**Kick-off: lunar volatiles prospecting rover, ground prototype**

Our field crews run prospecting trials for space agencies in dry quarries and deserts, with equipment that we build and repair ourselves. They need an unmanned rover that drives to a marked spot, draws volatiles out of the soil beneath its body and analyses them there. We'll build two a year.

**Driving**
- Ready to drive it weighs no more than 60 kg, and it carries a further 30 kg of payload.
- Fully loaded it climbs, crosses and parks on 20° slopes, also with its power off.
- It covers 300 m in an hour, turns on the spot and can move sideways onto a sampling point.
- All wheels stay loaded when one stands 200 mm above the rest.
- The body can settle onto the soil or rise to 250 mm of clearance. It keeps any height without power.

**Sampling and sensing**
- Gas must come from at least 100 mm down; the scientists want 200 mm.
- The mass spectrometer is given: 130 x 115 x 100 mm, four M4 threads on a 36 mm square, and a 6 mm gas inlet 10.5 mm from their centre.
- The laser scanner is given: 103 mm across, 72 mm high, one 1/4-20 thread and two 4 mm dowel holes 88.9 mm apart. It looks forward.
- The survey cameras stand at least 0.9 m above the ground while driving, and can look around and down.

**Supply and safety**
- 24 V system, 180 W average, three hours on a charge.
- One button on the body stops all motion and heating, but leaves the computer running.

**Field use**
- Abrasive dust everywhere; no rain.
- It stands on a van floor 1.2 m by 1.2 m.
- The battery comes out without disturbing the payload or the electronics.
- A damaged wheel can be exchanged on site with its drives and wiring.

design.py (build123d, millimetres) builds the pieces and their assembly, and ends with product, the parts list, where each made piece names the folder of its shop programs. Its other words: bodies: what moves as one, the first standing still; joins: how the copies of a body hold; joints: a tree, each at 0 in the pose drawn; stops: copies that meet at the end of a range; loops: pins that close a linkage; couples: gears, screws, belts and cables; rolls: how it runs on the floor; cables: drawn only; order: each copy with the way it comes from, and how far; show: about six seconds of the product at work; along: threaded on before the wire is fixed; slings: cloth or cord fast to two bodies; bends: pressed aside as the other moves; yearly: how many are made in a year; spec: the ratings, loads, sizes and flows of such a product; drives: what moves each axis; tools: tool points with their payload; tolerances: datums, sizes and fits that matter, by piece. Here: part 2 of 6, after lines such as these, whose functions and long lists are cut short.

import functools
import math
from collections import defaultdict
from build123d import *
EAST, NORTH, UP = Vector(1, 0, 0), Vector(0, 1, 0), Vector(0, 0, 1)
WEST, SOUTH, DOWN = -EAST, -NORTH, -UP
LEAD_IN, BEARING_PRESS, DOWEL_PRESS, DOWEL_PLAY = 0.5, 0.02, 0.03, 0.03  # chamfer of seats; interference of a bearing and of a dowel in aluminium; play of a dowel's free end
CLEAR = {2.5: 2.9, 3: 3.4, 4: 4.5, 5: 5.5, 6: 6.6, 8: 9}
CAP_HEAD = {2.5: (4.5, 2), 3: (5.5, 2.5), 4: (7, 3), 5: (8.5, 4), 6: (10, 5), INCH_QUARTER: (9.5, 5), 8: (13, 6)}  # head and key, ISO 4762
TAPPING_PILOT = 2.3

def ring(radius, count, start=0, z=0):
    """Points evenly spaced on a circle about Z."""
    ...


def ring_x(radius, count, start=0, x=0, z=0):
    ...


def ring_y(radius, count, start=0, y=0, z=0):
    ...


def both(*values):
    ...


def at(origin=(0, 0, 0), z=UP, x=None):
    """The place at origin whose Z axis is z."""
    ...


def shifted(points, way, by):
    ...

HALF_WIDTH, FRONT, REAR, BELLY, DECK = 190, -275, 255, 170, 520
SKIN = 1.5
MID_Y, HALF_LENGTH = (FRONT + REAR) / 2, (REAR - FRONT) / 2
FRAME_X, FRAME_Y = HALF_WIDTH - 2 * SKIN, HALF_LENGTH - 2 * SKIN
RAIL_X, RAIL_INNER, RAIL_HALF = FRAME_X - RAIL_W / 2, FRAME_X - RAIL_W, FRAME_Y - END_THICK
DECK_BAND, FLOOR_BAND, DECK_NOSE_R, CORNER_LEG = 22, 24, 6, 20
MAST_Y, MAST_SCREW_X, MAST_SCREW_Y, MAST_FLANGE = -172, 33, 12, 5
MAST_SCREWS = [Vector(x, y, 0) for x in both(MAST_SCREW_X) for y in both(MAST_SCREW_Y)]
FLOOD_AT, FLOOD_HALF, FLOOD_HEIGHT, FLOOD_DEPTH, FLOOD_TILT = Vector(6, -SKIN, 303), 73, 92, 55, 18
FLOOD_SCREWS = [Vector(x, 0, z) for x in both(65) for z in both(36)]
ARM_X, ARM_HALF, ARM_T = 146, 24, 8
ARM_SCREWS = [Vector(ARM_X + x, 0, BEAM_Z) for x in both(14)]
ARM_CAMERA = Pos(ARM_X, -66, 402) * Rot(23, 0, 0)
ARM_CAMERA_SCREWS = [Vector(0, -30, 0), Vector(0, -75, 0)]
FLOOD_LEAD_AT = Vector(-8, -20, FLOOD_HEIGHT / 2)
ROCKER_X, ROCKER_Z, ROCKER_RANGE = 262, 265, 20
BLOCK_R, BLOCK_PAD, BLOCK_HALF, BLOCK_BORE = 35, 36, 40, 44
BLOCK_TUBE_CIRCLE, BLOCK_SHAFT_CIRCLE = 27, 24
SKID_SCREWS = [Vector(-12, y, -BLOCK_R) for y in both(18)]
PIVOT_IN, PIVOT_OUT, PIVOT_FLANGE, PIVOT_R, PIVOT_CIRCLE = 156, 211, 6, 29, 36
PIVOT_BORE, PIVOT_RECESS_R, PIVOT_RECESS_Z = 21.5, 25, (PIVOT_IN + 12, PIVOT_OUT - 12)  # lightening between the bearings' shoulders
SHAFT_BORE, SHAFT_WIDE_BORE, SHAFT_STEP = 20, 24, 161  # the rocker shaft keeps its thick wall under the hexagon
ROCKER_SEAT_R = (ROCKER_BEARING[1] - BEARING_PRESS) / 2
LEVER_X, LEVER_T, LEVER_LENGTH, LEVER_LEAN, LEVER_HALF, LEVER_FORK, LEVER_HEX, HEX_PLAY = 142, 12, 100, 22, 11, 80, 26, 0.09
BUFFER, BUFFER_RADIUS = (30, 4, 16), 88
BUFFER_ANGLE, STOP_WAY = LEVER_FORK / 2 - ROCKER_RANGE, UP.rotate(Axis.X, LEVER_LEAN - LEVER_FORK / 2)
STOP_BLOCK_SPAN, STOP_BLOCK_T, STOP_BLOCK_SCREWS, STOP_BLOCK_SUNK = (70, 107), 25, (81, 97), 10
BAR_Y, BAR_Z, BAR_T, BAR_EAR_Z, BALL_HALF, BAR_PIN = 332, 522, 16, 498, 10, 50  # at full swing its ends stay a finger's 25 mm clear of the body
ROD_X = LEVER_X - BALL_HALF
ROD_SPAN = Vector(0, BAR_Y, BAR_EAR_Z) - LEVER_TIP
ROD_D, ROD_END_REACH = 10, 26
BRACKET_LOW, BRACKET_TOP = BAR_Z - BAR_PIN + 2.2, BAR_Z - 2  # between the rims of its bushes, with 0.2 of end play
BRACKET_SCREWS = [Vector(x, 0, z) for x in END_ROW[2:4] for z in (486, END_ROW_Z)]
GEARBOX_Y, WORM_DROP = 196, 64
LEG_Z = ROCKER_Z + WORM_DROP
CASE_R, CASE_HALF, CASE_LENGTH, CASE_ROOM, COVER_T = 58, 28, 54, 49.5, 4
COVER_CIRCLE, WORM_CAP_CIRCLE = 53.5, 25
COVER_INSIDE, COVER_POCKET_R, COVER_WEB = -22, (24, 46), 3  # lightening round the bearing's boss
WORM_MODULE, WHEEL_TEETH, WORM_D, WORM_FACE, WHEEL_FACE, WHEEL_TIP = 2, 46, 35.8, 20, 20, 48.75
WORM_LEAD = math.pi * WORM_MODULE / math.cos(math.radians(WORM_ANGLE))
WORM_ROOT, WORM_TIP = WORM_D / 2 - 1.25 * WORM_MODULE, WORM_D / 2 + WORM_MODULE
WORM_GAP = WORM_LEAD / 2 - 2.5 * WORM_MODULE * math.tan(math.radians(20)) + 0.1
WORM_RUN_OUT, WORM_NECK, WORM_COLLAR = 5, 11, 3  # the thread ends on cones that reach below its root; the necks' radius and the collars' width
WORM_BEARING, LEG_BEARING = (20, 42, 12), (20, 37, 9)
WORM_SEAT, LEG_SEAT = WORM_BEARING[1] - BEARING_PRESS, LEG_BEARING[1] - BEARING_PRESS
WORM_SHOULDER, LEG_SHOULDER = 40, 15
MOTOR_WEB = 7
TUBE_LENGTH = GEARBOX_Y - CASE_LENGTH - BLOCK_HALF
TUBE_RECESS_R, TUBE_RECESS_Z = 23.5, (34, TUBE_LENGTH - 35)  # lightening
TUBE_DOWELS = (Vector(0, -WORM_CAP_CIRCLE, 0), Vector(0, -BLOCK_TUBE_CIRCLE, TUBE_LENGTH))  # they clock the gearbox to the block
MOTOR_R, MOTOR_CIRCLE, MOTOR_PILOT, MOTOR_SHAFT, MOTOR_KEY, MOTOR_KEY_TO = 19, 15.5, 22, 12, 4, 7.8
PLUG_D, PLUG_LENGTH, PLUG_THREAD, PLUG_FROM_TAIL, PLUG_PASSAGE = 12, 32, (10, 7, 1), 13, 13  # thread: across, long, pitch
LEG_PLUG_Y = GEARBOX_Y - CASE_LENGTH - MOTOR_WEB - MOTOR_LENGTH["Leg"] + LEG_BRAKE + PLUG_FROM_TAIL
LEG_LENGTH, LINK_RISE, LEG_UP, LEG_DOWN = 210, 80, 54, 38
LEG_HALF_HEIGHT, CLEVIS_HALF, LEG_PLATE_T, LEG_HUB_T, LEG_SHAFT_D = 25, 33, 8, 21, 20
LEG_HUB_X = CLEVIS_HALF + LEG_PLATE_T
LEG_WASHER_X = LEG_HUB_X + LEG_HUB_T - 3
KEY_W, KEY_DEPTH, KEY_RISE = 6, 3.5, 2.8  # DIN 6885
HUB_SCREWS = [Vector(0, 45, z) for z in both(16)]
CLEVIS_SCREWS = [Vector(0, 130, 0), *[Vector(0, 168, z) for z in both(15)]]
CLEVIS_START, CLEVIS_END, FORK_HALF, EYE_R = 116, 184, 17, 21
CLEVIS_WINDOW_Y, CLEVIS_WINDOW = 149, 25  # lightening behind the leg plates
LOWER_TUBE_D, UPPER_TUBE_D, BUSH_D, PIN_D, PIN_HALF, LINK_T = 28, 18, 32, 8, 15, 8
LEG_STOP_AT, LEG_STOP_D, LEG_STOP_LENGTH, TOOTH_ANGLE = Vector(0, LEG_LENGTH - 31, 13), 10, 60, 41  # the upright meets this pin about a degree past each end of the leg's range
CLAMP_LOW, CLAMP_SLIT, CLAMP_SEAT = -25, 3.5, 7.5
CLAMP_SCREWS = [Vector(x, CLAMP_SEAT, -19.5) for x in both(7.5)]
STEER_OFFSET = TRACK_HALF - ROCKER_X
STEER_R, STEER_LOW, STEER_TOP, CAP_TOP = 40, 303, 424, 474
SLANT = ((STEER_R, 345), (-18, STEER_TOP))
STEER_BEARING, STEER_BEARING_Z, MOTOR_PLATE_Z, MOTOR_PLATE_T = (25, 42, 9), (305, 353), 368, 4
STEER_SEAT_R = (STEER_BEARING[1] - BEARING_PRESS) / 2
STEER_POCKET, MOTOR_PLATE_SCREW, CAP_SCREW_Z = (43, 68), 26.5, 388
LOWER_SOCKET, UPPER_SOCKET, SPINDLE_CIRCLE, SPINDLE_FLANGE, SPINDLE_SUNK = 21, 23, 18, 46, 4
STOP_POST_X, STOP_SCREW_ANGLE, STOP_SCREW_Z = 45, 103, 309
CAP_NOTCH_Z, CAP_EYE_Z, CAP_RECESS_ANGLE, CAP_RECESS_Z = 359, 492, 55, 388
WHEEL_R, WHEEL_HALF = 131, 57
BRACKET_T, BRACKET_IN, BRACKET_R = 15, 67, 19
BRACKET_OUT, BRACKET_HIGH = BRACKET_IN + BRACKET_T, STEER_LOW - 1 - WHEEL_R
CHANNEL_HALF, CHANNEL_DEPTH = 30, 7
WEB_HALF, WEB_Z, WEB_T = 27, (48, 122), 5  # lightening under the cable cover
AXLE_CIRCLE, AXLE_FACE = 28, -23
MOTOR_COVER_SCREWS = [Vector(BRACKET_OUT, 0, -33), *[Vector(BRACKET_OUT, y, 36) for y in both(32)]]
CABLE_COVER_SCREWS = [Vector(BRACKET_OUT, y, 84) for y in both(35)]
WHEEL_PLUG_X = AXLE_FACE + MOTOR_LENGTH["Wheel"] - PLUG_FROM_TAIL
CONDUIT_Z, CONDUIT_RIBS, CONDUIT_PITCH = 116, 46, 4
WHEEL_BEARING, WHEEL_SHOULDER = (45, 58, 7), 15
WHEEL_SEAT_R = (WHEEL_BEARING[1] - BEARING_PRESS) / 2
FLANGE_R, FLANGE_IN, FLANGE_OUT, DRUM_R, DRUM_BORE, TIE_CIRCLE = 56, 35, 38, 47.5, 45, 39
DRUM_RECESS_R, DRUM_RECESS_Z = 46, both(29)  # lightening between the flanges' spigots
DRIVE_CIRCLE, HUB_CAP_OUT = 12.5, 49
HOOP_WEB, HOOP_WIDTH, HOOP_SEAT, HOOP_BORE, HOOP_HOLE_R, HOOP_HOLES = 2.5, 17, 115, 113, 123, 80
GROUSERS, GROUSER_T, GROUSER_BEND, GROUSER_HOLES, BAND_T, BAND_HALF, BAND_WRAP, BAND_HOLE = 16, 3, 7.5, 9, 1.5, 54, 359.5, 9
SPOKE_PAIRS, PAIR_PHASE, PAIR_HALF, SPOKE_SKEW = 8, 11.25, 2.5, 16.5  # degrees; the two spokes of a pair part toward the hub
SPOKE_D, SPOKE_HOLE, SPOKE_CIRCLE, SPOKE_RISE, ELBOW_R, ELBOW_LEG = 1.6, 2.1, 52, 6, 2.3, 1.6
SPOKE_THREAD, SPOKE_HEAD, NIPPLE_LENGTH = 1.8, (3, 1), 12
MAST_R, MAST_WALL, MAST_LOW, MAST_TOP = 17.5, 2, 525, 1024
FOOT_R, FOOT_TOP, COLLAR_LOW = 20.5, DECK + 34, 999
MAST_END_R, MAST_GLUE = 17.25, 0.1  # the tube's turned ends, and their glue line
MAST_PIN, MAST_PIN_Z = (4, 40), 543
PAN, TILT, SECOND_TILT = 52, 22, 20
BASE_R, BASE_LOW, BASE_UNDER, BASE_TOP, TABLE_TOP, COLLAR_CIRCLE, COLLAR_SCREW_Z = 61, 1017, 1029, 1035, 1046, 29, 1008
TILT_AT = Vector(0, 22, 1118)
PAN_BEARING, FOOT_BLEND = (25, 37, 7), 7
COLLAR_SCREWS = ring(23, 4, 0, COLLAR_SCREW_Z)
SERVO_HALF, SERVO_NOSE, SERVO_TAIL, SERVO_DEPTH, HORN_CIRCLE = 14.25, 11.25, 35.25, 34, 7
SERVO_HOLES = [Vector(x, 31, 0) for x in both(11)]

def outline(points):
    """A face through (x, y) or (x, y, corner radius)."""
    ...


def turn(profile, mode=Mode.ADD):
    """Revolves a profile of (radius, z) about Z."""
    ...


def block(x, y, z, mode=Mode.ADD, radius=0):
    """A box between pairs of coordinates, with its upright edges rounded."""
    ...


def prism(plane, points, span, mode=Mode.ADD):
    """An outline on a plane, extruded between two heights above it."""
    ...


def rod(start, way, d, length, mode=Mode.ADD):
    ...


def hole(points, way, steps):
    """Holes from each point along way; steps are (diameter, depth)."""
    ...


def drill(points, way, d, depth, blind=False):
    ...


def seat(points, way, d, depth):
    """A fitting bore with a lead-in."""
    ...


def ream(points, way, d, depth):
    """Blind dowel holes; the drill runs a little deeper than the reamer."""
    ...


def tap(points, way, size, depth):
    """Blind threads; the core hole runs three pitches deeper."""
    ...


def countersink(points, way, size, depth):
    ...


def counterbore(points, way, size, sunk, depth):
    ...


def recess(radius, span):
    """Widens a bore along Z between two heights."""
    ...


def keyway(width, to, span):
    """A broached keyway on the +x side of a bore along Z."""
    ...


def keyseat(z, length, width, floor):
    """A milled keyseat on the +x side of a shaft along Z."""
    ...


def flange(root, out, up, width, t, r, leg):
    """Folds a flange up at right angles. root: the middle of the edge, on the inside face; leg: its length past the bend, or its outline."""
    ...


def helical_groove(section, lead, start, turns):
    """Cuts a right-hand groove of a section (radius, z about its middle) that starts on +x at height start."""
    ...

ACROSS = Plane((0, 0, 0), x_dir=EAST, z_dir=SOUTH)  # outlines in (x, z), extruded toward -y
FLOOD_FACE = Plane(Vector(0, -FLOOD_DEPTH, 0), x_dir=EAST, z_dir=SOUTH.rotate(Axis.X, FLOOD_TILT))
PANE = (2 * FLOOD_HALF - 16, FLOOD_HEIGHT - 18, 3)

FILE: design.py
def make_floodlight_hood():
    half = FLOOD_HEIGHT / 2
    with BuildPart() as hood:
        with BuildSketch(ACROSS):
            RectangleRounded(2 * FLOOD_HALF, FLOOD_HEIGHT, 10)
        with BuildSketch(ACROSS.offset(30)):
            RectangleRounded(2 * FLOOD_HALF, FLOOD_HEIGHT, 10)
        with BuildSketch(FLOOD_FACE):
            RectangleRounded(2 * FLOOD_HALF - 4, FLOOD_HEIGHT - 6, 7)
        loft(ruled=True)
        with BuildSketch(FLOOD_FACE):
            RectangleRounded(PANE[0] + 0.6, PANE[1] + 0.6, 4.3)
        extrude(amount=-PANE[2] - 1, mode=Mode.SUBTRACT)
        prism(ACROSS, [(x, z, 5) for x, z in ((-61, 13 - half), (61, 13 - half), (61, half - 14), (-61, half - 14))], (0, 80), Mode.SUBTRACT)
        drill(FLOOD_SCREWS, SOUTH, TAPPING_PILOT, 11)
        drill([FLOOD_LEAD_AT], DOWN, 6, 15)
    return hood.part


def make_floodlight_pane():
    with BuildPart() as pane:
        with BuildSketch():
            RectangleRounded(PANE[0], PANE[1], 4)
        extrude(amount=PANE[2])
    return pane.part


def make_camera_arm():
    on = lambda y, z: tuple((ARM_CAMERA * Pos(0, y, z)).position)[1:]
    with BuildPart() as arm:
        prism(Plane.YZ, [(-SKIN, 372), (-SKIN, 434), (-SKIN - 6, 434), (-SKIN - 6, 414, 3), (-48, 399, 3), on(0, 0), on(-104, 0), on(-104, -ARM_T), (*on(-8, -ARM_T), 10)],
              (ARM_X - ARM_HALF, ARM_X + ARM_HALF))
        prism(Plane.YZ, [(-SKIN - 6, 382, 2), (-SKIN - 6, 405, 2), (-46, 394, 2)], (ARM_X - ARM_HALF, ARM_X + ARM_HALF), Mode.SUBTRACT)
        drill(shifted(ARM_SCREWS, SOUTH, SKIN), SOUTH, CLEAR[4], 6)
        drill([(ARM_CAMERA * Pos(p)).position for p in ARM_CAMERA_SCREWS], -Plane(ARM_CAMERA).z_dir, CLEAR[4], ARM_T)
    return arm.part


# ---------------------------------------------------------------- rocker and differential

PIVOT_HOUSING = [(PIVOT_BORE, PIVOT_IN + 9), (ROCKER_SEAT_R, PIVOT_IN + 9), (ROCKER_SEAT_R, PIVOT_IN, LEAD_IN), (PIVOT_R, PIVOT_IN, 1), (PIVOT_R, RAIL_INNER), (42, RAIL_INNER, LEAD_IN),
                 (42, RAIL_INNER + PIVOT_FLANGE, LEAD_IN), (PIVOT_R, RAIL_INNER + PIVOT_FLANGE), (PIVOT_R, PIVOT_OUT, 1), (ROCKER_SEAT_R, PIVOT_OUT, LEAD_IN), (ROCKER_SEAT_R, PIVOT_OUT - 9), (PIVOT_BORE, PIVOT_OUT - 9)]
PAD_X = ROCKER_X - BLOCK_PAD
HEX_END = LEVER_X + LEVER_T + 0.3
ROCKER_SHAFT = [(SHAFT_BORE / 2, LEVER_X - 4, LEAD_IN), (12.5, LEVER_X - 4, LEAD_IN), (12.5, LEVER_X - 1.3), (11.95, LEVER_X - 1.3), (11.95, LEVER_X), (14.8, LEVER_X, LEAD_IN), (14.8, HEX_END), (15, HEX_END + 0.5), (15, PIVOT_OUT),
                (17, PIVOT_OUT), (17, PAD_X - 8), (31, PAD_X - 8, LEAD_IN), (31, PAD_X, LEAD_IN), (15, PAD_X), (15, PAD_X + 3, LEAD_IN),
                (SHAFT_WIDE_BORE / 2, PAD_X + 3, LEAD_IN), (SHAFT_WIDE_BORE / 2, SHAFT_STEP), (SHAFT_BORE / 2, SHAFT_STEP - 1.2)]


def make_pivot_housing():
    with BuildPart() as housing:
        turn(PIVOT_HOUSING)
        recess(PIVOT_RECESS_R, PIVOT_RECESS_Z)
        drill(ring(PIVOT_CIRCLE, 6, 0, RAIL_INNER), UP, CLEAR[5], PIVOT_FLANGE)
    return housing.part


def make_rocker_shaft():
    with BuildPart() as shaft:
        turn(ROCKER_SHAFT)
        drill(ring(BLOCK_SHAFT_CIRCLE, 6, 0, PAD_X), DOWN, CLEAR[5], 8)
        drill([(0, -BLOCK_SHAFT_CIRCLE, PAD_X)], DOWN, 6 + DOWEL_PLAY, 8)
        with BuildSketch(Plane.XY.offset(LEVER_X)):
            Circle(16)
            RegularPolygon((LEVER_HEX - HEX_PLAY) / 2, 6, major_radius=False, mode=Mode.SUBTRACT)
        extrude(amount=HEX_END - LEVER_X, mode=Mode.SUBTRACT)
    return shaft.part


def make_rocker_block():
    with BuildPart() as part:
        prism(ACROSS, [(-BLOCK_PAD, -BLOCK_R, 3), (BLOCK_R, -BLOCK_R, BLOCK_R), (BLOCK_R, BLOCK_R, BLOCK_R), (-BLOCK_PAD, BLOCK_R, 3)], both(BLOCK_HALF))
        for end in (-1, 1):
            tap(ring_y(BLOCK_TUBE_CIRCLE, 6, 0, end * BLOCK_HALF), SOUTH * end, 4, 8.5)
            ream([(0, end * BLOCK_HALF, -BLOCK_TUBE_CIRCLE)], SOUTH * end, 4 - DOWEL_PRESS, 6)
        mouth, length = BLOCK_BORE + 2 * LEAD_IN, 2 * BLOCK_HALF
        hole([(0, BLOCK_HALF, 0)], SOUTH, [(mouth, 0), (BLOCK_BORE, LEAD_IN), (BLOCK_BORE, length - LEAD_IN), (mouth, length)])
        seat([(-BLOCK_PAD, 0, 0)], EAST, 30.05, 4)
        tap(ring_x(BLOCK_SHAFT_CIRCLE, 6, 30, -BLOCK_PAD), EAST, 5, 9.5)
        tap(SKID_SCREWS, UP, 4, 7.5)
        ream([(-BLOCK_PAD, BLOCK_SHAFT_CIRCLE, 0)], EAST, 6 - DOWEL_PRESS, 8.5)
        drill([(0, y, BLOCK_R) for y in both(LEG_PLUG_Y)], DOWN, 16, BLOCK_R - 16)  # ways for the leg motors' plugs
    return part.part


def make_skid_plate():
    with BuildPart() as plate:
        block(both(CASE_HALF), both(118), (-2, 0), radius=6)
        drill([(p.X, p.Y, 0) for p in SKID_SCREWS], DOWN, CLEAR[4], 2)
    return plate.part


def make_rocker_lever():
    """Its +x stands upright; the stop block lies between its two arms"""
    angles = (LEVER_LEAN, LEVER_LEAN - LEVER_FORK)
    tips = [Vector(LEVER_LENGTH, 0).rotate(Axis.Z, a) for a in angles]
    with BuildPart() as lever:
        with BuildSketch():
            Circle(26)
            for tip, a in zip(tips, angles):
                with Locations(tip / 2):
                    SlotCenterToCenter(LEVER_LENGTH, 2 * LEVER_HALF, rotation=a)
            fillet([v for v in vertices() if abs(Vector(v).length - 26) < 0.01 and abs(Vector(v).Y) > 0.01 and max(Vector(v).dot(tip) for tip in tips) > 0], 10)
        extrude(amount=LEVER_T)
        hexagon(LEVER_HEX, (0, LEVER_T), Mode.SUBTRACT)
        drill(tips[:1], UP, 6, LEVER_T)
    return lever.part


def make_stop_block():
    """A wedge whose flanks carry the rocker's buffers"""
    a = math.radians(BUFFER_ANGLE)
    half = [(r, r * math.tan(a) - (LEVER_HALF + BUFFER[1]) / math.cos(a), 2) for r in STOP_BLOCK_SPAN]
    with BuildPart() as stop:
        prism(Plane.XY, [(x, -y, r) for x, y, r in half] + half[::-1], (0, STOP_BLOCK_T))
        counterbore([(r, 0, 0) for r in STOP_BLOCK_SCREWS], UP, 8, STOP_BLOCK_SUNK, STOP_BLOCK_T)
    return stop.part


ROD_HALF = ROD_SPAN.length / 2 - ROD_END_REACH


def make_differential_rod():
    with BuildPart() as link:
        Cylinder(ROD_D / 2, 2 * ROD_HALF)
        for end in (-1, 1):
            tap([(0, 0, end * ROD_HALF)], DOWN * end, 6, 16)
    return link.part


def make_differential_bar():
    end = ROD_X - BALL_HALF
    with BuildPart() as bar:
        prism(Plane.XY, [(-end, -7), (0, -15, 60), (end, -7), (end, 7), (0, 15, 60), (-end, 7)], (BAR_EAR_Z - 7, BAR_Z + BAR_T))
        prism(ACROSS, [(-end + 18, BAR_EAR_Z - 7), (end - 18, BAR_EAR_Z - 7), (end - 18, BAR_Z, 3), (-end + 18, BAR_Z, 3)], both(16), Mode.SUBTRACT)
        drill([(0, 0, BAR_Z)], UP, 10, BAR_T)
        for side in (-1, 1):
            tap([(side * end, 0, BAR_EAR_Z)], WEST * side, 6, 12)
            drill([(side * x, 0, BAR_Z) for x in (30, 55, 80)], UP, 9, BAR_T)
    return bar.part


def make_differential_bracket():
    reach = BAR_Y - MID_Y - FRAME_Y
    with BuildPart() as bracket:
        prism(Plane.XY, [(-38, -SKIN), (38, -SKIN), (38, -11), (14, -11, 8), (14, -reach - 14, 14), (-14, -reach - 14, 14), (-14, -11, 8), (-38, -11)], (BRACKET_LOW, BRACKET_TOP))
        block(both(38), (-2 * SKIN, 0), (DECK - DECK_BAND - 1, BRACKET_TOP), Mode.SUBTRACT)
        seat([(0, -reach, BRACKET_TOP)], DOWN, 14, BRACKET_TOP - BRACKET_LOW)
        drill([(0, -y, BRACKET_TOP) for y in (26, 50)], DOWN, 16, BRACKET_TOP - BRACKET_LOW)  # lightening
        drill(BRACKET_SCREWS, SOUTH, CLEAR[4], 11)
    return bracket.part


# ---------------------------------------------------------------- leg gearbox

MOTOR_TUBE = [(MOTOR_PILOT / 2 + 0.05, 0), (19.8, 0), (19.8, -1.9), (20.96, -1.9, 0.3), (20.96, 0), (CASE_HALF, 0, LEAD_IN), (CASE_HALF, 5, LEAD_IN), (22, 5), (22, 29), (27, 29, 1.5),
              (27, TUBE_LENGTH - 30, 1.5), (22, TUBE_LENGTH - 30), (22, TUBE_LENGTH - 5), (33, TUBE_LENGTH - 5, LEAD_IN), (33, TUBE_LENGTH, LEAD_IN), (21.98, TUBE_LENGTH),
              (21.98, TUBE_LENGTH + 3, LEAD_IN), (MOTOR_R + 0.5, TUBE_LENGTH + 3, LEAD_IN), (MOTOR_R + 0.5, MOTOR_WEB), (MOTOR_PILOT / 2 + 0.05, MOTOR_WEB)]
WORM_CAP = [(0, 0), (18, 0), (18, -1.9), (20.96, -1.9, 0.4), (20.96, 0), (CASE_HALF + 0.5, 0, LEAD_IN), (CASE_HALF + 0.5, 4, 1), (0, 4)]
GEAR_COVER = [(13.5, -CASE_HALF), (CASE_R, -CASE_HALF, 1), (CASE_R, COVER_T - CASE_HALF), (CASE_ROOM - 0.02, COVER_T - CASE_HALF), (CASE_ROOM - 0.02, COVER_INSIDE, LEAD_IN),
              (23, COVER_INSIDE), (23, -LEG_SHOULDER, LEAD_IN), (LEG_SEAT / 2, -LEG_SHOULDER, LEAD_IN), (LEG_SEAT / 2, -LEG_SHOULDER - 9.1), (16.5, -LEG_SHOULDER - 9.1), (16.5, -25), (13.5, -25)]
WORM_END = WORM_SHOULDER + WORM_BEARING[2]
WORM_HALF = [(WORM_TIP, WORM_FACE, WORM_RUN_OUT), (WORM_NECK, WORM_FACE), (WORM_NECK, WORM_SHOULDER - WORM_COLLAR), (13, WORM_SHOULDER - WORM_COLLAR), (13, WORM_SHOULDER, LEAD_IN),
             (10, WORM_SHOULDER), (10, WORM_END, LEAD_IN)]
WORM = [(8, -WORM_END), *[(r, -z, *edge) for r, z, *edge in WORM_HALF[::-1]], *WORM_HALF, (MOTOR_SHAFT / 2, WORM_END, LEAD_IN), (MOTOR_SHAFT / 2, WORM_END - 22), (8, WORM_END - 23.2)]
LEG_SHAFT = [(0, 0.5 - LEG_WASHER_X), (LEG_SHAFT_D / 2, 0.5 - LEG_WASHER_X, LEAD_IN), (LEG_SHAFT_D / 2, LEG_WASHER_X - 0.5, LEAD_IN), (0, LEG_WASHER_X - 0.5)]
LEG_SPACER = [(10.1, 0), (12.2, 0), (12.2, CLEVIS_HALF - LEG_SHOULDER - 9), (10.1, CLEVIS_HALF - LEG_SHOULDER - 9)]
LEG_KEYS = ((0, 28), *[(x, 16 + KEY_W) for x in both(LEG_HUB_X + 8.5)])  # the outer seats run out at the ends


def make_gear_housing():
    low, inner = -WORM_DROP - 30, COVER_T - CASE_HALF
    with BuildPart() as case:
        with BuildSketch(Plane.YZ.offset(-CASE_HALF)) as side:
            Circle(CASE_R)
            add(outline([(-CASE_LENGTH, low, 3), (CASE_LENGTH, low, 3), (CASE_LENGTH, 0), (-CASE_LENGTH, 0)]))
            fillet([v for v in side.vertices() if -30 < v.Y < -10], 9)
        extrude(amount=2 * CASE_HALF)
        with BuildSketch(Plane.YZ.offset(-PIN_HALF)):
            add(outline([(-24, 52.8), (24, 52.8), (11, 58, 9), (11, LINK_RISE + 11, 11), (-11, LINK_RISE + 11, 11), (-11, 58, 9)]))
        extrude(amount=2 * PIN_HALF)
        block(both(LINK_T / 2 + 0.25), both(30), (CASE_R + 1, LINK_RISE + 12), Mode.SUBTRACT)
        rod((-CASE_HALF, 0, 0), EAST, 2 * CASE_R + 0.6, COVER_T, Mode.SUBTRACT)
        seat([(inner, 0, 0)], EAST, 2 * CASE_ROOM, LEG_SHOULDER - inner)
        with BuildSketch(Plane.YZ.offset(LEG_SHOULDER)):
            Circle(CASE_ROOM)
            Circle(23, mode=Mode.SUBTRACT)
        extrude(amount=9, mode=Mode.SUBTRACT)
        seat([(LEG_SHOULDER, 0, 0)], EAST, LEG_SEAT, 9.1)
        drill([(0, 0, 0)], EAST, 33, 25)
        drill([(0, 0, 0)], EAST, 27, CASE_HALF)
        mouth, length = WORM_SEAT + 2 * LEAD_IN, 2 * CASE_LENGTH
        hole([(0, CASE_LENGTH, -WORM_DROP)], SOUTH, [(mouth, 0), (WORM_SEAT, LEAD_IN), (WORM_SEAT, length - LEAD_IN), (mouth, length)])
        for end in (-1, 1):
            tap(ring_y(WORM_CAP_CIRCLE, 8, 22.5, end * CASE_LENGTH, -WORM_DROP), SOUTH * end, 3, 7)
            ream([(0, end * CASE_LENGTH, -WORM_DROP - WORM_CAP_CIRCLE)], SOUTH * end, 3 - DOWEL_PRESS, 4.5)
        tap(ring_x(COVER_CIRCLE, 4, 45, inner), EAST, 3, 7)
        drill([(-PIN_HALF, 0, LINK_RISE)], EAST, PIN_D, 2 * PIN_HALF)
        for y in (-26, 0, 26):
            rod((CASE_HALF, y, low), WEST, 17, 5, Mode.SUBTRACT)
    return case.part


def make_gear_cover():
    with BuildPart() as cover:
        turn(GEAR_COVER)
        with BuildSketch(Plane.XY.offset(COVER_WEB - CASE_HALF)):
            Circle(COVER_POCKET_R[1])
            Circle(COVER_POCKET_R[0], mode=Mode.SUBTRACT)
        extrude(amount=CASE_HALF, mode=Mode.SUBTRACT)
        countersink(ring(COVER_CIRCLE, 4, 45, -CASE_HALF), UP, 3, COVER_T)
    return cover.part


def make_motor_tube():
    with BuildPart() as tube:
        turn(MOTOR_TUBE)
        recess(TUBE_RECESS_R, TUBE_RECESS_Z)
        drill(ring(WORM_CAP_CIRCLE, 8, 22.5), UP, CLEAR[3], 5)
        drill(ring(BLOCK_TUBE_CIRCLE, 6, 0, TUBE_LENGTH), DOWN, CLEAR[4], 5)
        for p, way, d in zip(TUBE_DOWELS, (UP, DOWN), (3, 4)):
            drill([p], way, d + DOWEL_PLAY, 5)
        countersink(ring(MOTOR_CIRCLE, 4, 45), UP, 3, MOTOR_WEB)
    return tube.part


def make_worm_cap():
    with BuildPart() as cap:
        turn(WORM_CAP)
        drill(ring(WORM_CAP_CIRCLE, 8, 22.5), UP, CLEAR[3], 4)
    return cap.part


def make_worm():
    """Single start, right hand; it locks itself"""
    top = WORM_TIP + 0.5
    wide = WORM_GAP / 2 + (top - WORM_ROOT) * math.tan(math.radians(20))
    with BuildPart() as worm:
        turn(WORM)
        keyway(MOTOR_KEY, MOTOR_KEY_TO, (WORM_END - 24, WORM_END))
        helical_groove([(WORM_ROOT, -WORM_GAP / 2), (top, -wide), (top, wide), (WORM_ROOT, WORM_GAP / 2)], WORM_LEAD, -4 * WORM_LEAD, 8)
    return worm.part


def make_leg_shaft():
    with BuildPart() as shaft:
        turn(LEG_SHAFT)
        for x, length in LEG_KEYS:
            keyseat(x, length, KEY_W, LEG_SHAFT_D / 2 - KEY_DEPTH)
        keyseat(*LEG_KEYS[0], KEY_W, KEY_DEPTH - LEG_SHAFT_D / 2 - 10)  # on the -x side, for the worm wheel's second key
        for end in (-1, 1):
            tap([(0, 0, end * (LEG_WASHER_X - 0.5))], DOWN * end, 6, 16)
    return shaft.part


def make_leg_spacer():
    with BuildPart() as spacer:
        turn(LEG_SPACER)
    return spacer.part


# ---------------------------------------------------------------- leg and knuckle

def make_leg_plate():
    with BuildPart() as plate:
        with BuildSketch(Plane.YZ) as side:
            Circle(31)
            add(outline([(0, -LEG_HALF_HEIGHT), (CLEVIS_END, -LEG_HALF_HEIGHT, 3), (CLEVIS_END, LEG_HALF_HEIGHT, 3), (0, LEG_HALF_HEIGHT)]))
            fillet([v for v in side.vertices() if 10 < v.X < 25], 20)
            with Locations((88, 0)):
                SlotOverall(48, 24, mode=Mode.SUBTRACT)
        extrude(amount=LEG_PLATE_T)
        drill([(0, 0, 0)], EAST, LEG_SHAFT_D + 0.1, LEG_PLATE_T)
        drill(HUB_SCREWS, EAST, 6, LEG_PLATE_T)
        drill(CLEVIS_SCREWS, EAST, CLEAR[5], LEG_PLATE_T)
    return plate.part


def make_leg_hub():
    r = LEG_HALF_HEIGHT - 1
    with BuildPart() as hub:
        prism(Plane.YZ, [(-r, -r, r), (60, -r, 3), (60, r, 3), (-r, r, r)], (0, LEG_HUB_T))
        drill([(LEG_HUB_T, 0, 0)], WEST, 33, 3)
        counterbore(shifted(HUB_SCREWS, EAST, LEG_HUB_T), WEST, 6, 8.5, LEG_HUB_T)
        seat([(0, 0, 0)], EAST, LEG_SHAFT_D + 0.02, LEG_HUB_T)
        block((0, LEG_HUB_T), (0, LEG_SHAFT_D / 2 + KEY_RISE), both(KEY_W / 2), Mode.SUBTRACT)
        half = [(17, 18), (37, 18), (37, 8), (55, 8)]
        prism(Plane.YZ, [(y, -z, 4.5) for y, z in half] + [(y, z, 4.5) for y, z in half[::-1]], (0, LEG_HUB_T - 5), Mode.SUBTRACT)  # lightening
    return hub.part


def make_leg_clevis():
    h = LEG_HALF_HEIGHT
    with BuildPart() as clevis:
        prism(Plane.YZ, [(CLEVIS_START, -h, 3), (CLEVIS_END, -h), (CLEVIS_END + 8, -EYE_R, 10), (LEG_LENGTH + EYE_R, -EYE_R, EYE_R), (LEG_LENGTH + EYE_R, EYE_R, EYE_R),
                         (CLEVIS_END + 8, EYE_R, 10), (CLEVIS_END, h), (CLEVIS_START, h, 3)], both(CLEVIS_HALF))
        block(both(FORK_HALF), (168, LEG_LENGTH + 2 * EYE_R), both(h), Mode.SUBTRACT, 8.5)
        block(both(CLEVIS_HALF - 9), (CLEVIS_START + 4, 163), (-h, h - 4), Mode.SUBTRACT, 8.5)
        for side in (-1, 1):
            seat([(side * CLEVIS_HALF, LEG_LENGTH, 0)], WEST * side, BUSH_D, CLEVIS_HALF - FORK_HALF)
            tap(shifted(CLEVIS_SCREWS[1:], EAST, side * CLEVIS_HALF), WEST * side, 5, 9.5)
            drill(shifted(CLEVIS_SCREWS[:1], EAST, side * CLEVIS_HALF), WEST * side, 5, 9)
        drill([(CLEVIS_HALF, CLEVIS_WINDOW_Y, 0)], WEST, CLEVIS_WINDOW, 2 * CLEVIS_HALF)
        drill([LEG_STOP_AT + EAST * CLEVIS_HALF], WEST, LEG_STOP_D - DOWEL_PRESS, 2 * CLEVIS_HALF)
    return clevis.part


def make_upright():
    """Its eye is a slit clamp, with a tooth for the leg's upper stop"""
    half, tooth = PIN_HALF - 0.1, CLAMP_LOW / math.tan(math.radians(TOOTH_ANGLE))
    heel = Vector(EYE_R, 0).rotate(Axis.Z, -30)
    with BuildPart() as upright:
        with BuildSketch(Plane.YZ.offset(-half)) as side:
            Circle(EYE_R)
            add(outline([(-11, 0), (11, 0), (11, LINK_RISE + 11, 11), (-11, LINK_RISE + 11, 11)]))
            add(outline([(0, 0), (tooth, CLAMP_LOW, 1.5), (heel.X + (CLAMP_LOW - heel.Y) / math.sqrt(3), CLAMP_LOW, 3), (heel.X, heel.Y)]))
            fillet([v for v in side.vertices() if abs(Vector(v).length - EYE_R) < 0.01 and (v.Y > 10 or v.X < -10)], 10)
        extrude(amount=2 * half)
        prism(ACROSS, [(x, z, 3.5) for x, z in ((-4.25, 55), (4.25, 55), (4.25, 100), (-4.25, 100))], both(12), Mode.SUBTRACT)
        prism(ACROSS, [(x, z, 4) for x, z in ((-8, 30), (8, 30), (8, 50), (-8, 50))], both(12), Mode.SUBTRACT)
        seat([(half, 0, 0)], WEST, LOWER_TUBE_D, 2 * half)
        drill([(half, 0, LINK_RISE)], WEST, PIN_D, 2 * half)
        block(both(half), both(CLAMP_SLIT / 2), (CLAMP_LOW, 0), Mode.SUBTRACT)
        drill(CLAMP_SCREWS, NORTH, CAP_HEAD[5][0] + 1, EYE_R)
        drill(CLAMP_SCREWS, SOUTH, CLEAR[5], CLAMP_SEAT)
        tap(shifted(CLAMP_SCREWS, SOUTH, CLAMP_SEAT + CLAMP_SLIT / 2), SOUTH, 5, 8.5)
    return upright.part


def make_parallel_link():
    with BuildPart() as link:
        with BuildSketch(Plane.YZ.offset(-LINK_T / 2)) as side:
            with Locations((0, 0), (LEG_LENGTH, 0)):
                Circle(9.5)
            with Locations((LEG_LENGTH / 2, 0)):
                Rectangle(LEG_LENGTH, 8)
            fillet([v for v in side.vertices() if abs(abs(v.Y) - 4) < 0.01], 8)
        extrude(amount=LINK_T)
        drill([(-LINK_T / 2, y, 0) for y in (0, LEG_LENGTH)], EAST, PIN_D + 2, LINK_T)
    return link.part


LOWER_END, UPPER_END = STEER_OFFSET - LOWER_SOCKET, STEER_OFFSET - UPPER_SOCKET
SHRINK = 0.07  # interference of the chilled tubes in their warmed sockets
TUBE_SEAM_Z, TUBE_SEAM_W, TUBE_SEAM_R = 69, 0.7, 13.8
LOWER_TUBE = [(11, -CLEVIS_HALF - 1, LEAD_IN), (LOWER_TUBE_D / 2 - 0.025, -CLEVIS_HALF - 1, 1), (LOWER_TUBE_D / 2 - 0.025, CLEVIS_HALF + 3), (LOWER_TUBE_D / 2 + SHRINK / 2, CLEVIS_HALF + 3.5),
              (LOWER_TUBE_D / 2 + SHRINK / 2, TUBE_SEAM_Z), (TUBE_SEAM_R, TUBE_SEAM_Z), (TUBE_SEAM_R, TUBE_SEAM_Z + TUBE_SEAM_W), (LOWER_TUBE_D / 2 + SHRINK / 2, TUBE_SEAM_Z + TUBE_SEAM_W),
              (LOWER_TUBE_D / 2 + SHRINK / 2, LOWER_END, 1), (11, LOWER_END, LEAD_IN)]
UPPER_TUBE = [(0, PIN_HALF), (UPPER_TUBE_D / 2 - 0.2, PIN_HALF, LEAD_IN), (UPPER_TUBE_D / 2 - 0.2, UPPER_END - 19), (UPPER_TUBE_D / 2 + SHRINK / 2, UPPER_END - 18),
              (UPPER_TUBE_D / 2 + SHRINK / 2, UPPER_END, 1), (6.5, UPPER_END), (6.5, PIN_HALF + 28), (0, PIN_HALF + 24.1)]


def make_lower_tube():
    with BuildPart() as tube:
        turn(LOWER_TUBE)
    return tube.part


def make_upper_tube():
    with BuildPart() as tube:
        turn(UPPER_TUBE)
        tap([(0, 0, PIN_HALF)], UP, 6, 13)
    return tube.part


# ---------------------------------------------------------------- steering

BEARING_LOW, BEARING_HIGH = STEER_BEARING_Z
STEER_CLIP, STEER_BORE = BEARING_HIGH + STEER_BEARING[2], STEER_POCKET[0] / 2 - 0.1
STEERING_HOUSING = [(24, STEER_LOW, LEAD_IN), (STEER_R, STEER_LOW, 1), (STEER_R, 321), (STEER_R - 1, 321), (STEER_R - 1, 323), (STEER_R, 323), (STEER_R, STEER_TOP), (STEER_BORE, STEER_TOP),
                    (STEER_BORE, STEER_CLIP + 2), (STEER_SEAT_R, STEER_CLIP + 1.5), (STEER_SEAT_R, BEARING_HIGH), (18.5, BEARING_HIGH), (18.5, BEARING_LOW + STEER_BEARING[2]),
                    (STEER_SEAT_R, BEARING_LOW + STEER_BEARING[2]), (STEER_SEAT_R, BEARING_LOW, LEAD_IN), (24, BEARING_LOW)]
SPINDLE_FOOT = STEER_LOW - 1 - SPINDLE_SUNK
STEERING_SPINDLE = [(9, SPINDLE_FOOT), (SPINDLE_FLANGE / 2 - 0.02, SPINDLE_FOOT, LEAD_IN), (SPINDLE_FLANGE / 2 - 0.02, BEARING_LOW - 1, LEAD_IN), (14.5, BEARING_LOW - 1), (14.5, BEARING_LOW),
                    (12.5, BEARING_LOW), (12.5, STEER_CLIP), (11.95, STEER_CLIP), (11.95, STEER_CLIP + 1.3), (12.5, STEER_CLIP + 1.3), (12.5, MOTOR_PLATE_Z - 1, LEAD_IN),
                    (MOTOR_SHAFT / 2, MOTOR_PLATE_Z - 1, LEAD_IN), (MOTOR_SHAFT / 2, MOTOR_PLATE_Z - 23), (9, MOTOR_PLATE_Z - 24.8)]


def make_steering_housing():
    with BuildPart() as housing:
        turn(STEERING_HOUSING)
        prism(ACROSS, [SLANT[0], (STEER_R + 1, SLANT[0][1]), (STEER_R + 1, STEER_TOP), SLANT[1]], both(STEER_R + 1), Mode.SUBTRACT)
        block(both(STEER_POCKET[0] / 2), both(STEER_POCKET[1] / 2), (MOTOR_PLATE_Z, STEER_TOP), Mode.SUBTRACT, STEER_POCKET[0] / 2)
        tap([(0, y, MOTOR_PLATE_Z) for y in both(MOTOR_PLATE_SCREW)], DOWN, 5, 9.5)
        for angles, depth in (((14, 41), 36), ((68, 128), 54)):
            drill([Vector(31.5, 0, STEER_LOW).rotate(Axis.Z, a) for a in both(*angles)], UP, 12, depth, blind=True)  # lightening
        drill([(-STEER_R, 0, LEG_Z)], EAST, LOWER_TUBE_D, STEER_R - LOWER_SOCKET)
        drill([(-STEER_R, 0, LEG_Z + LINK_RISE)], EAST, UPPER_TUBE_D, STEER_R - UPPER_SOCKET)
        for side in (-1, 1):
            drill([(0, side * STEER_R, CAP_SCREW_Z)], SOUTH * side, CLEAR[3], 8)
            out = EAST.rotate(Axis.Z, side * STOP_SCREW_ANGLE)
            tap([out * STEER_R + UP * STOP_SCREW_Z], -out, 4, 9.5)
    return housing.part


def make_steering_spindle():
    with BuildPart() as spindle:
        turn(STEERING_SPINDLE)
        keyway(MOTOR_KEY, MOTOR_KEY_TO, (MOTOR_PLATE_Z - 25, MOTOR_PLATE_Z))
        drill(ring(SPINDLE_CIRCLE, 4, 45, SPINDLE_FOOT), UP, 5, BEARING_LOW - 1 - SPINDLE_FOOT)
    return spindle.part


def make_motor_plate():
    with BuildPart() as plate:
        block(both(STEER_POCKET[0] / 2 - 0.3), both(STEER_POCKET[1] / 2 - 0.3), (0, MOTOR_PLATE_T), radius=STEER_POCKET[0] / 2 - 0.3)
        drill([(0, 0, 0)], UP, MOTOR_PILOT + 0.3, MOTOR_PLATE_T)
        countersink(ring(MOTOR_CIRCLE, 4, 45), UP, 3, MOTOR_PLATE_T)
        drill([(0, y, 0) for y in both(MOTOR_PLATE_SCREW)], UP, CLEAR[5], MOTOR_PLATE_T)
    return plate.part

def make_steering_cap():
    r, tongue = STEER_R - 1, STEER_POCKET[1] / 2 - 0.4
    with BuildPart() as cap:
        revolve(Plane.XZ * outline([(r - 2, SLANT[0][1]), (r, SLANT[0][1]), (r, CAP_TOP, 4), (0, CAP_TOP), (0, CAP_TOP - 2), (r - 2, CAP_TOP - 2, 2)]), Axis.Z)
        for side in (-1, 1):
            block(both(5), sorted((side * 28, side * (r - 1))), (SLANT[0][1], STEER_TOP))
        prism(ACROSS, [SLANT[0], SLANT[1], (-STEER_R, STEER_TOP), (-STEER_R, SLANT[0][1])], both(STEER_R), Mode.SUBTRACT)
        for side in (-1, 1):
            prism(Plane.XY, [(-5, side * 25), (5, side * 25), (5, side * (tongue - 0.7)), (1.5, side * tongue), (-1.5, side * tongue), (-5, side * (tongue - 0.7))], (CAP_SCREW_Z - 6, STEER_TOP))
            drill([(0, side * tongue, CAP_SCREW_Z)], SOUTH * side, TAPPING_PILOT, 9)
            out = EAST.rotate(Axis.Z, side * CAP_RECESS_ANGLE)
            with BuildSketch(Plane(out * (r - 1) + UP * CAP_RECESS_Z, x_dir=UP, z_dir=out)):
                SlotOverall(26, 10)
            extrude(amount=2, mode=Mode.SUBTRACT)
        prism(Plane.YZ, [(-4.5, SLANT[0][1]), (4.5, SLANT[0][1]), (4.5, CAP_NOTCH_Z + 4.5, 4.5), (-4.5, CAP_NOTCH_Z + 4.5, 4.5)], (r - 6, r), Mode.SUBTRACT)  # the cap lifts off the motor's lead
        eye = PLUG_PASSAGE / 2 + 2.5
        prism(Plane.YZ, [(-eye, CAP_TOP - 1), (eye, CAP_TOP - 1), (eye, CAP_EYE_Z + eye, eye), (-eye, CAP_EYE_Z + eye, eye)], both(3))  # for the wheel's cable
        drill([(-3, 0, CAP_EYE_Z)], EAST, PLUG_PASSAGE, 6)
    return cap.part


def make_wheel_bracket():
    outer = BRACKET_R + BRACKET_T
    knee = Plane((BRACKET_OUT - outer, 0, BRACKET_HIGH - outer), x_dir=NORTH, z_dir=(1, 0, 1))
    with BuildPart() as bracket:
        prism(ACROSS, [(-STEER_R, BRACKET_HIGH), (BRACKET_OUT, BRACKET_HIGH, outer), (BRACKET_OUT, -STEER_R), (BRACKET_IN, -STEER_R),
                       (BRACKET_IN, BRACKET_HIGH - BRACKET_T, BRACKET_R), (-STEER_R, BRACKET_HIGH - BRACKET_T)], both(STEER_R))
        prism(Plane.XY, [(-STEER_R, -STEER_R, STEER_R), (100, -STEER_R), (100, STEER_R), (-STEER_R, STEER_R, STEER_R)], (-STEER_R, BRACKET_HIGH), Mode.INTERSECT)
        prism(Plane.YZ, [(-STEER_R, -STEER_R, STEER_R), (STEER_R, -STEER_R, STEER_R), (STEER_R, 200), (-STEER_R, 200)], (-STEER_R, BRACKET_OUT), Mode.INTERSECT)
        prism(Plane.YZ, [(-CHANNEL_HALF, 42, 9), (CHANNEL_HALF, 42, 9), (CHANNEL_HALF, 200), (-CHANNEL_HALF, 200)], (BRACKET_OUT - CHANNEL_DEPTH, BRACKET_OUT), Mode.SUBTRACT)
        prism(knee, [(-CHANNEL_HALF, -40), (CHANNEL_HALF, -40), (CHANNEL_HALF, 40), (-CHANNEL_HALF, 40)], (outer - CHANNEL_DEPTH, outer + 1), Mode.SUBTRACT)
        prism(Plane.YZ, [(-WEB_HALF, WEB_Z[0], 9), (WEB_HALF, WEB_Z[0], 9), (WEB_HALF, WEB_Z[1], 9), (-WEB_HALF, WEB_Z[1], 9)], (BRACKET_IN + WEB_T, BRACKET_OUT), Mode.SUBTRACT)
        seat([(0, 0, BRACKET_HIGH)], DOWN, SPINDLE_FLANGE, SPINDLE_SUNK)
        countersink(ring(SPINDLE_CIRCLE, 4, 45, BRACKET_HIGH - BRACKET_T), UP, 5, BRACKET_T)
        drill([(STOP_POST_X, 0, BRACKET_HIGH)], DOWN, 8 - DOWEL_PRESS, BRACKET_T + 1)
        drill([(BRACKET_OUT, 0, 0)], WEST, WHEEL_BEARING[0], BRACKET_T)
        drill(ring_x(AXLE_CIRCLE, 4, 45, BRACKET_OUT), WEST, CLEAR[5], BRACKET_T)
        drill(MOTOR_COVER_SCREWS + CABLE_COVER_SCREWS, WEST, 3, BRACKET_T)
    return bracket.part


def make_motor_cover():
    r, top, out = STEER_R - 2, 42, 26
    with BuildPart() as cover:
        prism(Plane.YZ, [(-r, -r, r), (r, -r, r), (r, top, 3), (-r, top, 3)], (0, out))
        fillet(cover.faces().sort_by(Axis.X)[-1].edges(), 2)
        prism(Plane.YZ, [(2 - r, 2 - r, r - 2), (r - 2, 2 - r, r - 2), (r - 2, top - 2, 2), (2 - r, top - 2, 2)], (0, out - 2), Mode.SUBTRACT)
        for p in MOTOR_COVER_SCREWS:
            rod((0, p.Y, p.Z), EAST, 9.4, out - 1)
        counterbore([(out, p.Y, p.Z) for p in MOTOR_COVER_SCREWS], WEST, 3, 4, out)
        slot = WHEEL_PLUG_X - BRACKET_OUT + PLUG_PASSAGE / 2
        prism(Plane.XY, [(0, -PLUG_PASSAGE / 2), (slot, -PLUG_PASSAGE / 2, PLUG_PASSAGE / 2), (slot, PLUG_PASSAGE / 2, PLUG_PASSAGE / 2), (0, PLUG_PASSAGE / 2)], (top - 3, top), Mode.SUBTRACT)  # the cover slides over the plug
    return cover.part


def make_cable_cover():
    rows = ((43, 34, 17), (62, 39, 20), (84, 40, 17), (106, 39, 19), (126, 30, 16))  # z, half width, height
    with BuildPart() as cover:
        for wall, mode in ((0, Mode.ADD), (2, Mode.SUBTRACT)):
            sections = [Plane.XY.offset(z) * outline([(-wall, wall - half), (high - wall, wall - half, 11 - wall), (high - wall, half - wall, 11 - wall), (-wall, half - wall)]) for z, half, high in rows]
            loft(sections, mode=mode)
        for p in CABLE_COVER_SCREWS:
            rod((0, p.Y, p.Z), EAST, 9, 11)
        counterbore([(20, p.Y, p.Z) for p in CABLE_COVER_SCREWS], WEST, 3, 16, 20)
        x, z = WHEEL_PLUG_X - BRACKET_OUT, CONDUIT_Z + 1.5 * CONDUIT_PITCH + 0.2
        block((3, 16), both(8), (z, z + 1.6))  # a clip for the conduit's second groove
        drill([(x, 0, z)], UP, 9.6, 1.6)
        block((0, x), both(4.3), (z, z + 1.6), Mode.SUBTRACT)
    return cover.part


# ---------------------------------------------------------------- wheel

BEARING_END = WHEEL_SHOULDER + WHEEL_BEARING[2]
AXLE = [(MOTOR_PILOT / 2 + 0.05, AXLE_FACE - 4), (22.5, AXLE_FACE - 4, 1), (22.5, -BEARING_END - 1.6), (21.9, -BEARING_END - 1.6), (21.9, -BEARING_END), (22.5, -BEARING_END), (22.5, BEARING_END),
        (24, BEARING_END, 0.4), (24, BRACKET_IN - 8), (34, BRACKET_IN - 8, LEAD_IN), (34, BRACKET_IN, LEAD_IN), (22.48, BRACKET_IN), (22.48, BRACKET_IN + 6, LEAD_IN),
        (MOTOR_R + 0.25, BRACKET_IN + 6, LEAD_IN), (MOTOR_R + 0.25, AXLE_FACE), (MOTOR_PILOT / 2 + 0.05, AXLE_FACE)]
HUB_FLANGE = [(27, WHEEL_SHOULDER - 3), (32, WHEEL_SHOULDER - 3, LEAD_IN), (32, 30), (DRUM_BORE - 0.05, 30, LEAD_IN), (DRUM_BORE - 0.05, FLANGE_IN), (FLANGE_R, FLANGE_IN, 0.4), (FLANGE_R, FLANGE_OUT, 0.4),
              (WHEEL_SEAT_R, FLANGE_OUT, LEAD_IN), (WHEEL_SEAT_R, WHEEL_SHOULDER), (27, WHEEL_SHOULDER)]
HUB_DRUM = [(DRUM_BORE, -FLANGE_IN, LEAD_IN), (DRUM_R, -FLANGE_IN), (DRUM_R, FLANGE_IN), (DRUM_BORE, FLANGE_IN, LEAD_IN)]
OUTER_FLANGE = [*HUB_FLANGE[:7], (36, FLANGE_OUT), (32, FLANGE_OUT + 7), (WHEEL_SEAT_R, FLANGE_OUT + 7, LEAD_IN), *HUB_FLANGE[8:]]
SPACER_HALF = [(22.6, WHEEL_SHOULDER, 0.4), (24.2, WHEEL_SHOULDER), (24.2, WHEEL_SHOULDER - 0.6), (26.7, WHEEL_SHOULDER - 0.6), (26.7, WHEEL_SHOULDER - 2.5), (24.2, WHEEL_SHOULDER - 2.5)]
BEARING_SPACER = [(r, -z, *edge) for r, z, *edge in SPACER_HALF] + SPACER_HALF[::-1]
DRIVE_FACE = HUB_CAP_OUT - 4
HUB_CAP = [(0, DRIVE_FACE), (16.02, DRIVE_FACE), (16.02, DRIVE_FACE - 2, 0.4), (25, DRIVE_FACE - 2), (25, FLANGE_IN), (28.96, FLANGE_IN, LEAD_IN), (28.96, FLANGE_OUT), (47, FLANGE_OUT), (47, FLANGE_OUT + 3, 1),
           (34, FLANGE_OUT + 3), (24, HUB_CAP_OUT), (0, HUB_CAP_OUT)]
DRIVE_HUB = [(MOTOR_SHAFT / 2, DRIVE_FACE - 16, LEAD_IN), (16, DRIVE_FACE - 16, LEAD_IN), (16, DRIVE_FACE, LEAD_IN), (MOTOR_SHAFT / 2, DRIVE_FACE, LEAD_IN)]
HOOP = [(HOOP_BORE, WHEEL_HALF - HOOP_WIDTH), (HOOP_SEAT, WHEEL_HALF - HOOP_WIDTH, 0.4), (HOOP_SEAT, WHEEL_HALF - HOOP_WEB), (WHEEL_R, WHEEL_HALF - HOOP_WEB, 0.4), (WHEEL_R, WHEEL_HALF, 0.4), (HOOP_BORE, WHEEL_HALF, 0.4)]

# A spoke starts at its head, along Z, and bends toward +x
SPOKE_WAY = EAST.rotate(Axis.Y, -SPOKE_RISE)
ELBOW_END = Vector(ELBOW_R, 0, ELBOW_LEG) + Vector(-ELBOW_R, 0, 0).rotate(Axis.Y, 90 - SPOKE_RISE)
SPOKE_SPAN = (Vector(HOOP_SEAT, 0).rotate(Axis.Z, SPOKE_SKEW) - Vector(SPOKE_CIRCLE, 0)).length
SPOKE_REACH = (SPOKE_SPAN - ELBOW_END.X) / SPOKE_WAY.X
SPOKE_LEG = round(SPOKE_REACH - 3.5)
SPOKE_HOLES, SPOKE_ENDS = ([p for side in (-1, 1) for p in ring(r, SPOKE_PAIRS, PAIR_PHASE + side * a, FLANGE_IN)] for r, a in ((SPOKE_CIRCLE, PAIR_HALF + SPOKE_SKEW), (HOOP_SEAT, PAIR_HALF)))
SPOKE_PLACES = [at(p, UP, q - p) for p, q in zip(SPOKE_HOLES, SPOKE_ENDS)]
NIPPLE_PLACES = [place * at(ELBOW_END + SPOKE_WAY * SPOKE_REACH, SPOKE_WAY) for place in SPOKE_PLACES]
BAND_HOLES = [Vector(place.position.X, side * place.position.Y, side * place.position.Z) for place in NIPPLE_PLACES for side in (-1, 1)]
RIVET_AT = Vector(HOOP_HOLE_R, 0, 0).rotate(Axis.Z, 2 * 360 / HOOP_HOLES)


def make_axle():
    with BuildPart() as axle:
        turn(AXLE)
        drill(ring(AXLE_CIRCLE, 4, 45, BRACKET_IN), DOWN, 5, 8)
        countersink(ring(MOTOR_CIRCLE, 4, 45, AXLE_FACE - 4), UP, 3, 4)
    return axle.part


def make_bearing_spacer():
    """Joins the wheel bearings' inner rings; its collars centre it in the hub until the axle is in"""
    return make_turned(BEARING_SPACER)


def spoke_holes():
    """The spokes' elbows lie in the countersinks."""
    hole(shifted(SPOKE_HOLES, UP, FLANGE_OUT - FLANGE_IN), DOWN, [(SPOKE_HOLE + 2, 0), (SPOKE_HOLE, 1), (SPOKE_HOLE, FLANGE_OUT - FLANGE_IN)])


def make_outer_flange():
    with BuildPart() as part:
        turn(OUTER_FLANGE)
        spoke_holes()
        drill(ring(TIE_CIRCLE, 4, 45, FLANGE_OUT), DOWN, 4, 8)
    return part.part


def make_inner_flange():
    with BuildPart() as part:
        turn(HUB_FLANGE)
        spoke_holes()
        counterbore(ring(TIE_CIRCLE, 4, 45, FLANGE_OUT), DOWN, 4, 4.5, 8)
        drill(ring(TIE_CIRCLE + 1, 6, 0, FLANGE_OUT), DOWN, 3, 8)
    return part.part


def make_hub_drum():
    with BuildPart() as drum:
        turn(HUB_DRUM)
        recess(DRUM_RECESS_R, DRUM_RECESS_Z)
    return drum.part


def make_hub_cap():
    with BuildPart() as cap:
        turn(HUB_CAP)
        countersink(ring(TIE_CIRCLE + 1, 6, 0, FLANGE_OUT + 3), DOWN, 3, 3)
        countersink(ring(DRIVE_CIRCLE, 6, 30, HUB_CAP_OUT), DOWN, 3, 4)
    return cap.part


def make_drive_hub():
    with BuildPart() as hub:
        turn(DRIVE_HUB)
        keyway(MOTOR_KEY, MOTOR_KEY_TO, (DRIVE_FACE - 16, DRIVE_FACE))
        tap(ring(DRIVE_CIRCLE, 6, 30, DRIVE_FACE), DOWN, 3, 7)
    return hub.part


def make_hoop():
    with BuildPart() as hoop:
        turn(HOOP)
        drill(ring(HOOP_HOLE_R, HOOP_HOLES, 0, WHEEL_HALF), DOWN, 3.1, HOOP_WEB)
        for place in NIPPLE_PLACES:
            hole([place.position], -Plane(place).z_dir, [(8, -1), (4.3, 0.85), (4.3, 4)])
    return hoop.part


def make_grouser():
    """Slat and tabs bear on the tread band and hold it down, and so the slat can't turn about its rivets."""
    low, tip, half = HOOP_SEAT + BAND_T, WHEEL_R - 0.4, WHEEL_HALF - HOOP_WEB
    middle, high, flat = (low + tip) / 2, (tip - low) / 2, half - GROUSER_BEND - GROUSER_T
    with BuildPart() as grouser:
        block((low, tip), both(GROUSER_T / 2), both(flat))
        for side in (-1, 1):
            flange((middle, GROUSER_T / 2, side * flat), UP * side, NORTH, 2 * high, GROUSER_T, GROUSER_BEND, [(-high, 0), (high, 0), (high - 2.3 * side, 16, 6), (-high - 2.3 * side, 16, 6)])
            drill([RIVET_AT + UP * side * half], DOWN * side, 3.1, GROUSER_T)
        drill([(middle, -GROUSER_T / 2, 9 * (i - GROUSER_HOLES // 2)) for i in range(GROUSER_HOLES)], NORTH, 6, GROUSER_T)
    return grouser.part


def make_tread_band():
    with BuildPart() as band:
        revolve(Plane.XZ * outline([(HOOP_SEAT, -BAND_HALF), (HOOP_SEAT + BAND_T, -BAND_HALF), (HOOP_SEAT + BAND_T, BAND_HALF), (HOOP_SEAT, BAND_HALF)]), Axis.Z, BAND_WRAP)
        add([Solid.make_cylinder(BAND_HOLE / 2, 3 * BAND_T, Plane(p, z_dir=(p.X, p.Y, 0)).offset(-BAND_T)) for p in BAND_HOLES], mode=Mode.SUBTRACT)
    return band.part


def make_spoke():
    with BuildPart() as spoke:
        with BuildLine() as path:
            Line((0, 0, 0), (0, 0, ELBOW_LEG))
            TangentArc((0, 0, ELBOW_LEG), ELBOW_END, tangent=UP)
            Line(ELBOW_END, ELBOW_END + SPOKE_WAY * SPOKE_LEG)
        with BuildSketch():
            Circle(SPOKE_D / 2)
        sweep(path=path.wire())
        rod((0, 0, 0), DOWN, *SPOKE_HEAD)
        rod(ELBOW_END + SPOKE_WAY * SPOKE_LEG, -SPOKE_WAY, SPOKE_THREAD, NIPPLE_LENGTH - 2)
    return spoke.part


# ---------------------------------------------------------------- mast and head

MAST_SOCKET_R, MAST_PIN_WAY = MAST_END_R + MAST_GLUE, NORTH.rotate(Axis.Z, PAN)
MAST_FOOT = [(14, DECK), (43, DECK, LEAD_IN), (43, DECK + MAST_FLANGE, 1), (FOOT_R, DECK + MAST_FLANGE), (FOOT_R, FOOT_TOP, 1), (MAST_SOCKET_R, FOOT_TOP, LEAD_IN), (MAST_SOCKET_R, MAST_LOW), (14, MAST_LOW)]
MAST_TUBE = [(MAST_R - MAST_WALL, MAST_LOW), (MAST_END_R, MAST_LOW, LEAD_IN), (MAST_END_R, FOOT_TOP + 0.5), (MAST_R, FOOT_TOP + 1.5),
             (MAST_R, COLLAR_LOW - 1.5), (MAST_END_R, COLLAR_LOW - 0.5), (MAST_END_R, MAST_TOP, LEAD_IN), (MAST_R - MAST_WALL, MAST_TOP)]
MAST_COLLAR = [(MAST_SOCKET_R, COLLAR_LOW, LEAD_IN), (23, COLLAR_LOW, 1.5), (23, BASE_UNDER - 4), (34, BASE_UNDER - 4, LEAD_IN), (34, BASE_UNDER, LEAD_IN), (14, BASE_UNDER), (14, MAST_TOP), (MAST_SOCKET_R, MAST_TOP)]
POST_TOP = TABLE_TOP - 2
PAN_BASE = [(0, BASE_UNDER), (BASE_R - 2.5, BASE_UNDER), (BASE_R - 2.5, BASE_LOW), (BASE_R, BASE_LOW, LEAD_IN), (BASE_R, BASE_TOP, 1.5), (14.2, BASE_TOP), (14.2, BASE_TOP + 1), (12.5, BASE_TOP + 1),
            (12.5, POST_TOP, LEAD_IN), (0, POST_TOP)]
PAN_SEAT_R = (PAN_BEARING[1] - BEARING_PRESS) / 2
TURNTABLE = [(PAN_SEAT_R, BASE_TOP + 1, LEAD_IN), (38, BASE_TOP + 1, 1), (38, TABLE_TOP, 1), (16.5, TABLE_TOP), (16.5, BASE_TOP + 8), (PAN_SEAT_R, BASE_TOP + 8)]
TILT_SERVO_HOLES = [Vector(0, TILT_AT.Y + p.X, TILT_AT.Z - p.Y) for p in SERVO_HOLES]
HORN_X = SERVO_DEPTH / 2 + 2


def toward_mast(p):
    return -Vector(p.X, p.Y, 0).normalized()


def make_mast_foot():
    with BuildPart() as foot:
        turn(MAST_FOOT)
        fillet([e for e in foot.edges().filter_by(GeomType.CIRCLE) if abs(e.radius - MAST_FOOT[3][0]) + abs(e.center().Z - MAST_FOOT[3][1]) < 0.01], FOOT_BLEND)
        drill(shifted(MAST_SCREWS, UP, DECK), UP, CLEAR[5], MAST_FLANGE)
        drill([UP * MAST_PIN_Z - MAST_PIN_WAY * FOOT_R], MAST_PIN_WAY, MAST_PIN[0], 2 * FOOT_R)
    return foot.part


def make_mast_tube():
    with BuildPart() as tube:
        turn(MAST_TUBE)
        drill([(0, -MAST_R, MAST_PIN_Z)], NORTH, MAST_PIN[0], 2 * MAST_R)
        for p in COLLAR_SCREWS:
            drill([p], toward_mast(p), CLEAR[5], 10)
    return tube.part


def make_mast_collar():
    with BuildPart() as collar:
        turn(MAST_COLLAR)
        drill(ring(COLLAR_CIRCLE, 4, 45, BASE_UNDER), DOWN, CLEAR[4], 4)
        for p in COLLAR_SCREWS:
            drill([p], toward_mast(p), 5, 7)
    return collar.part
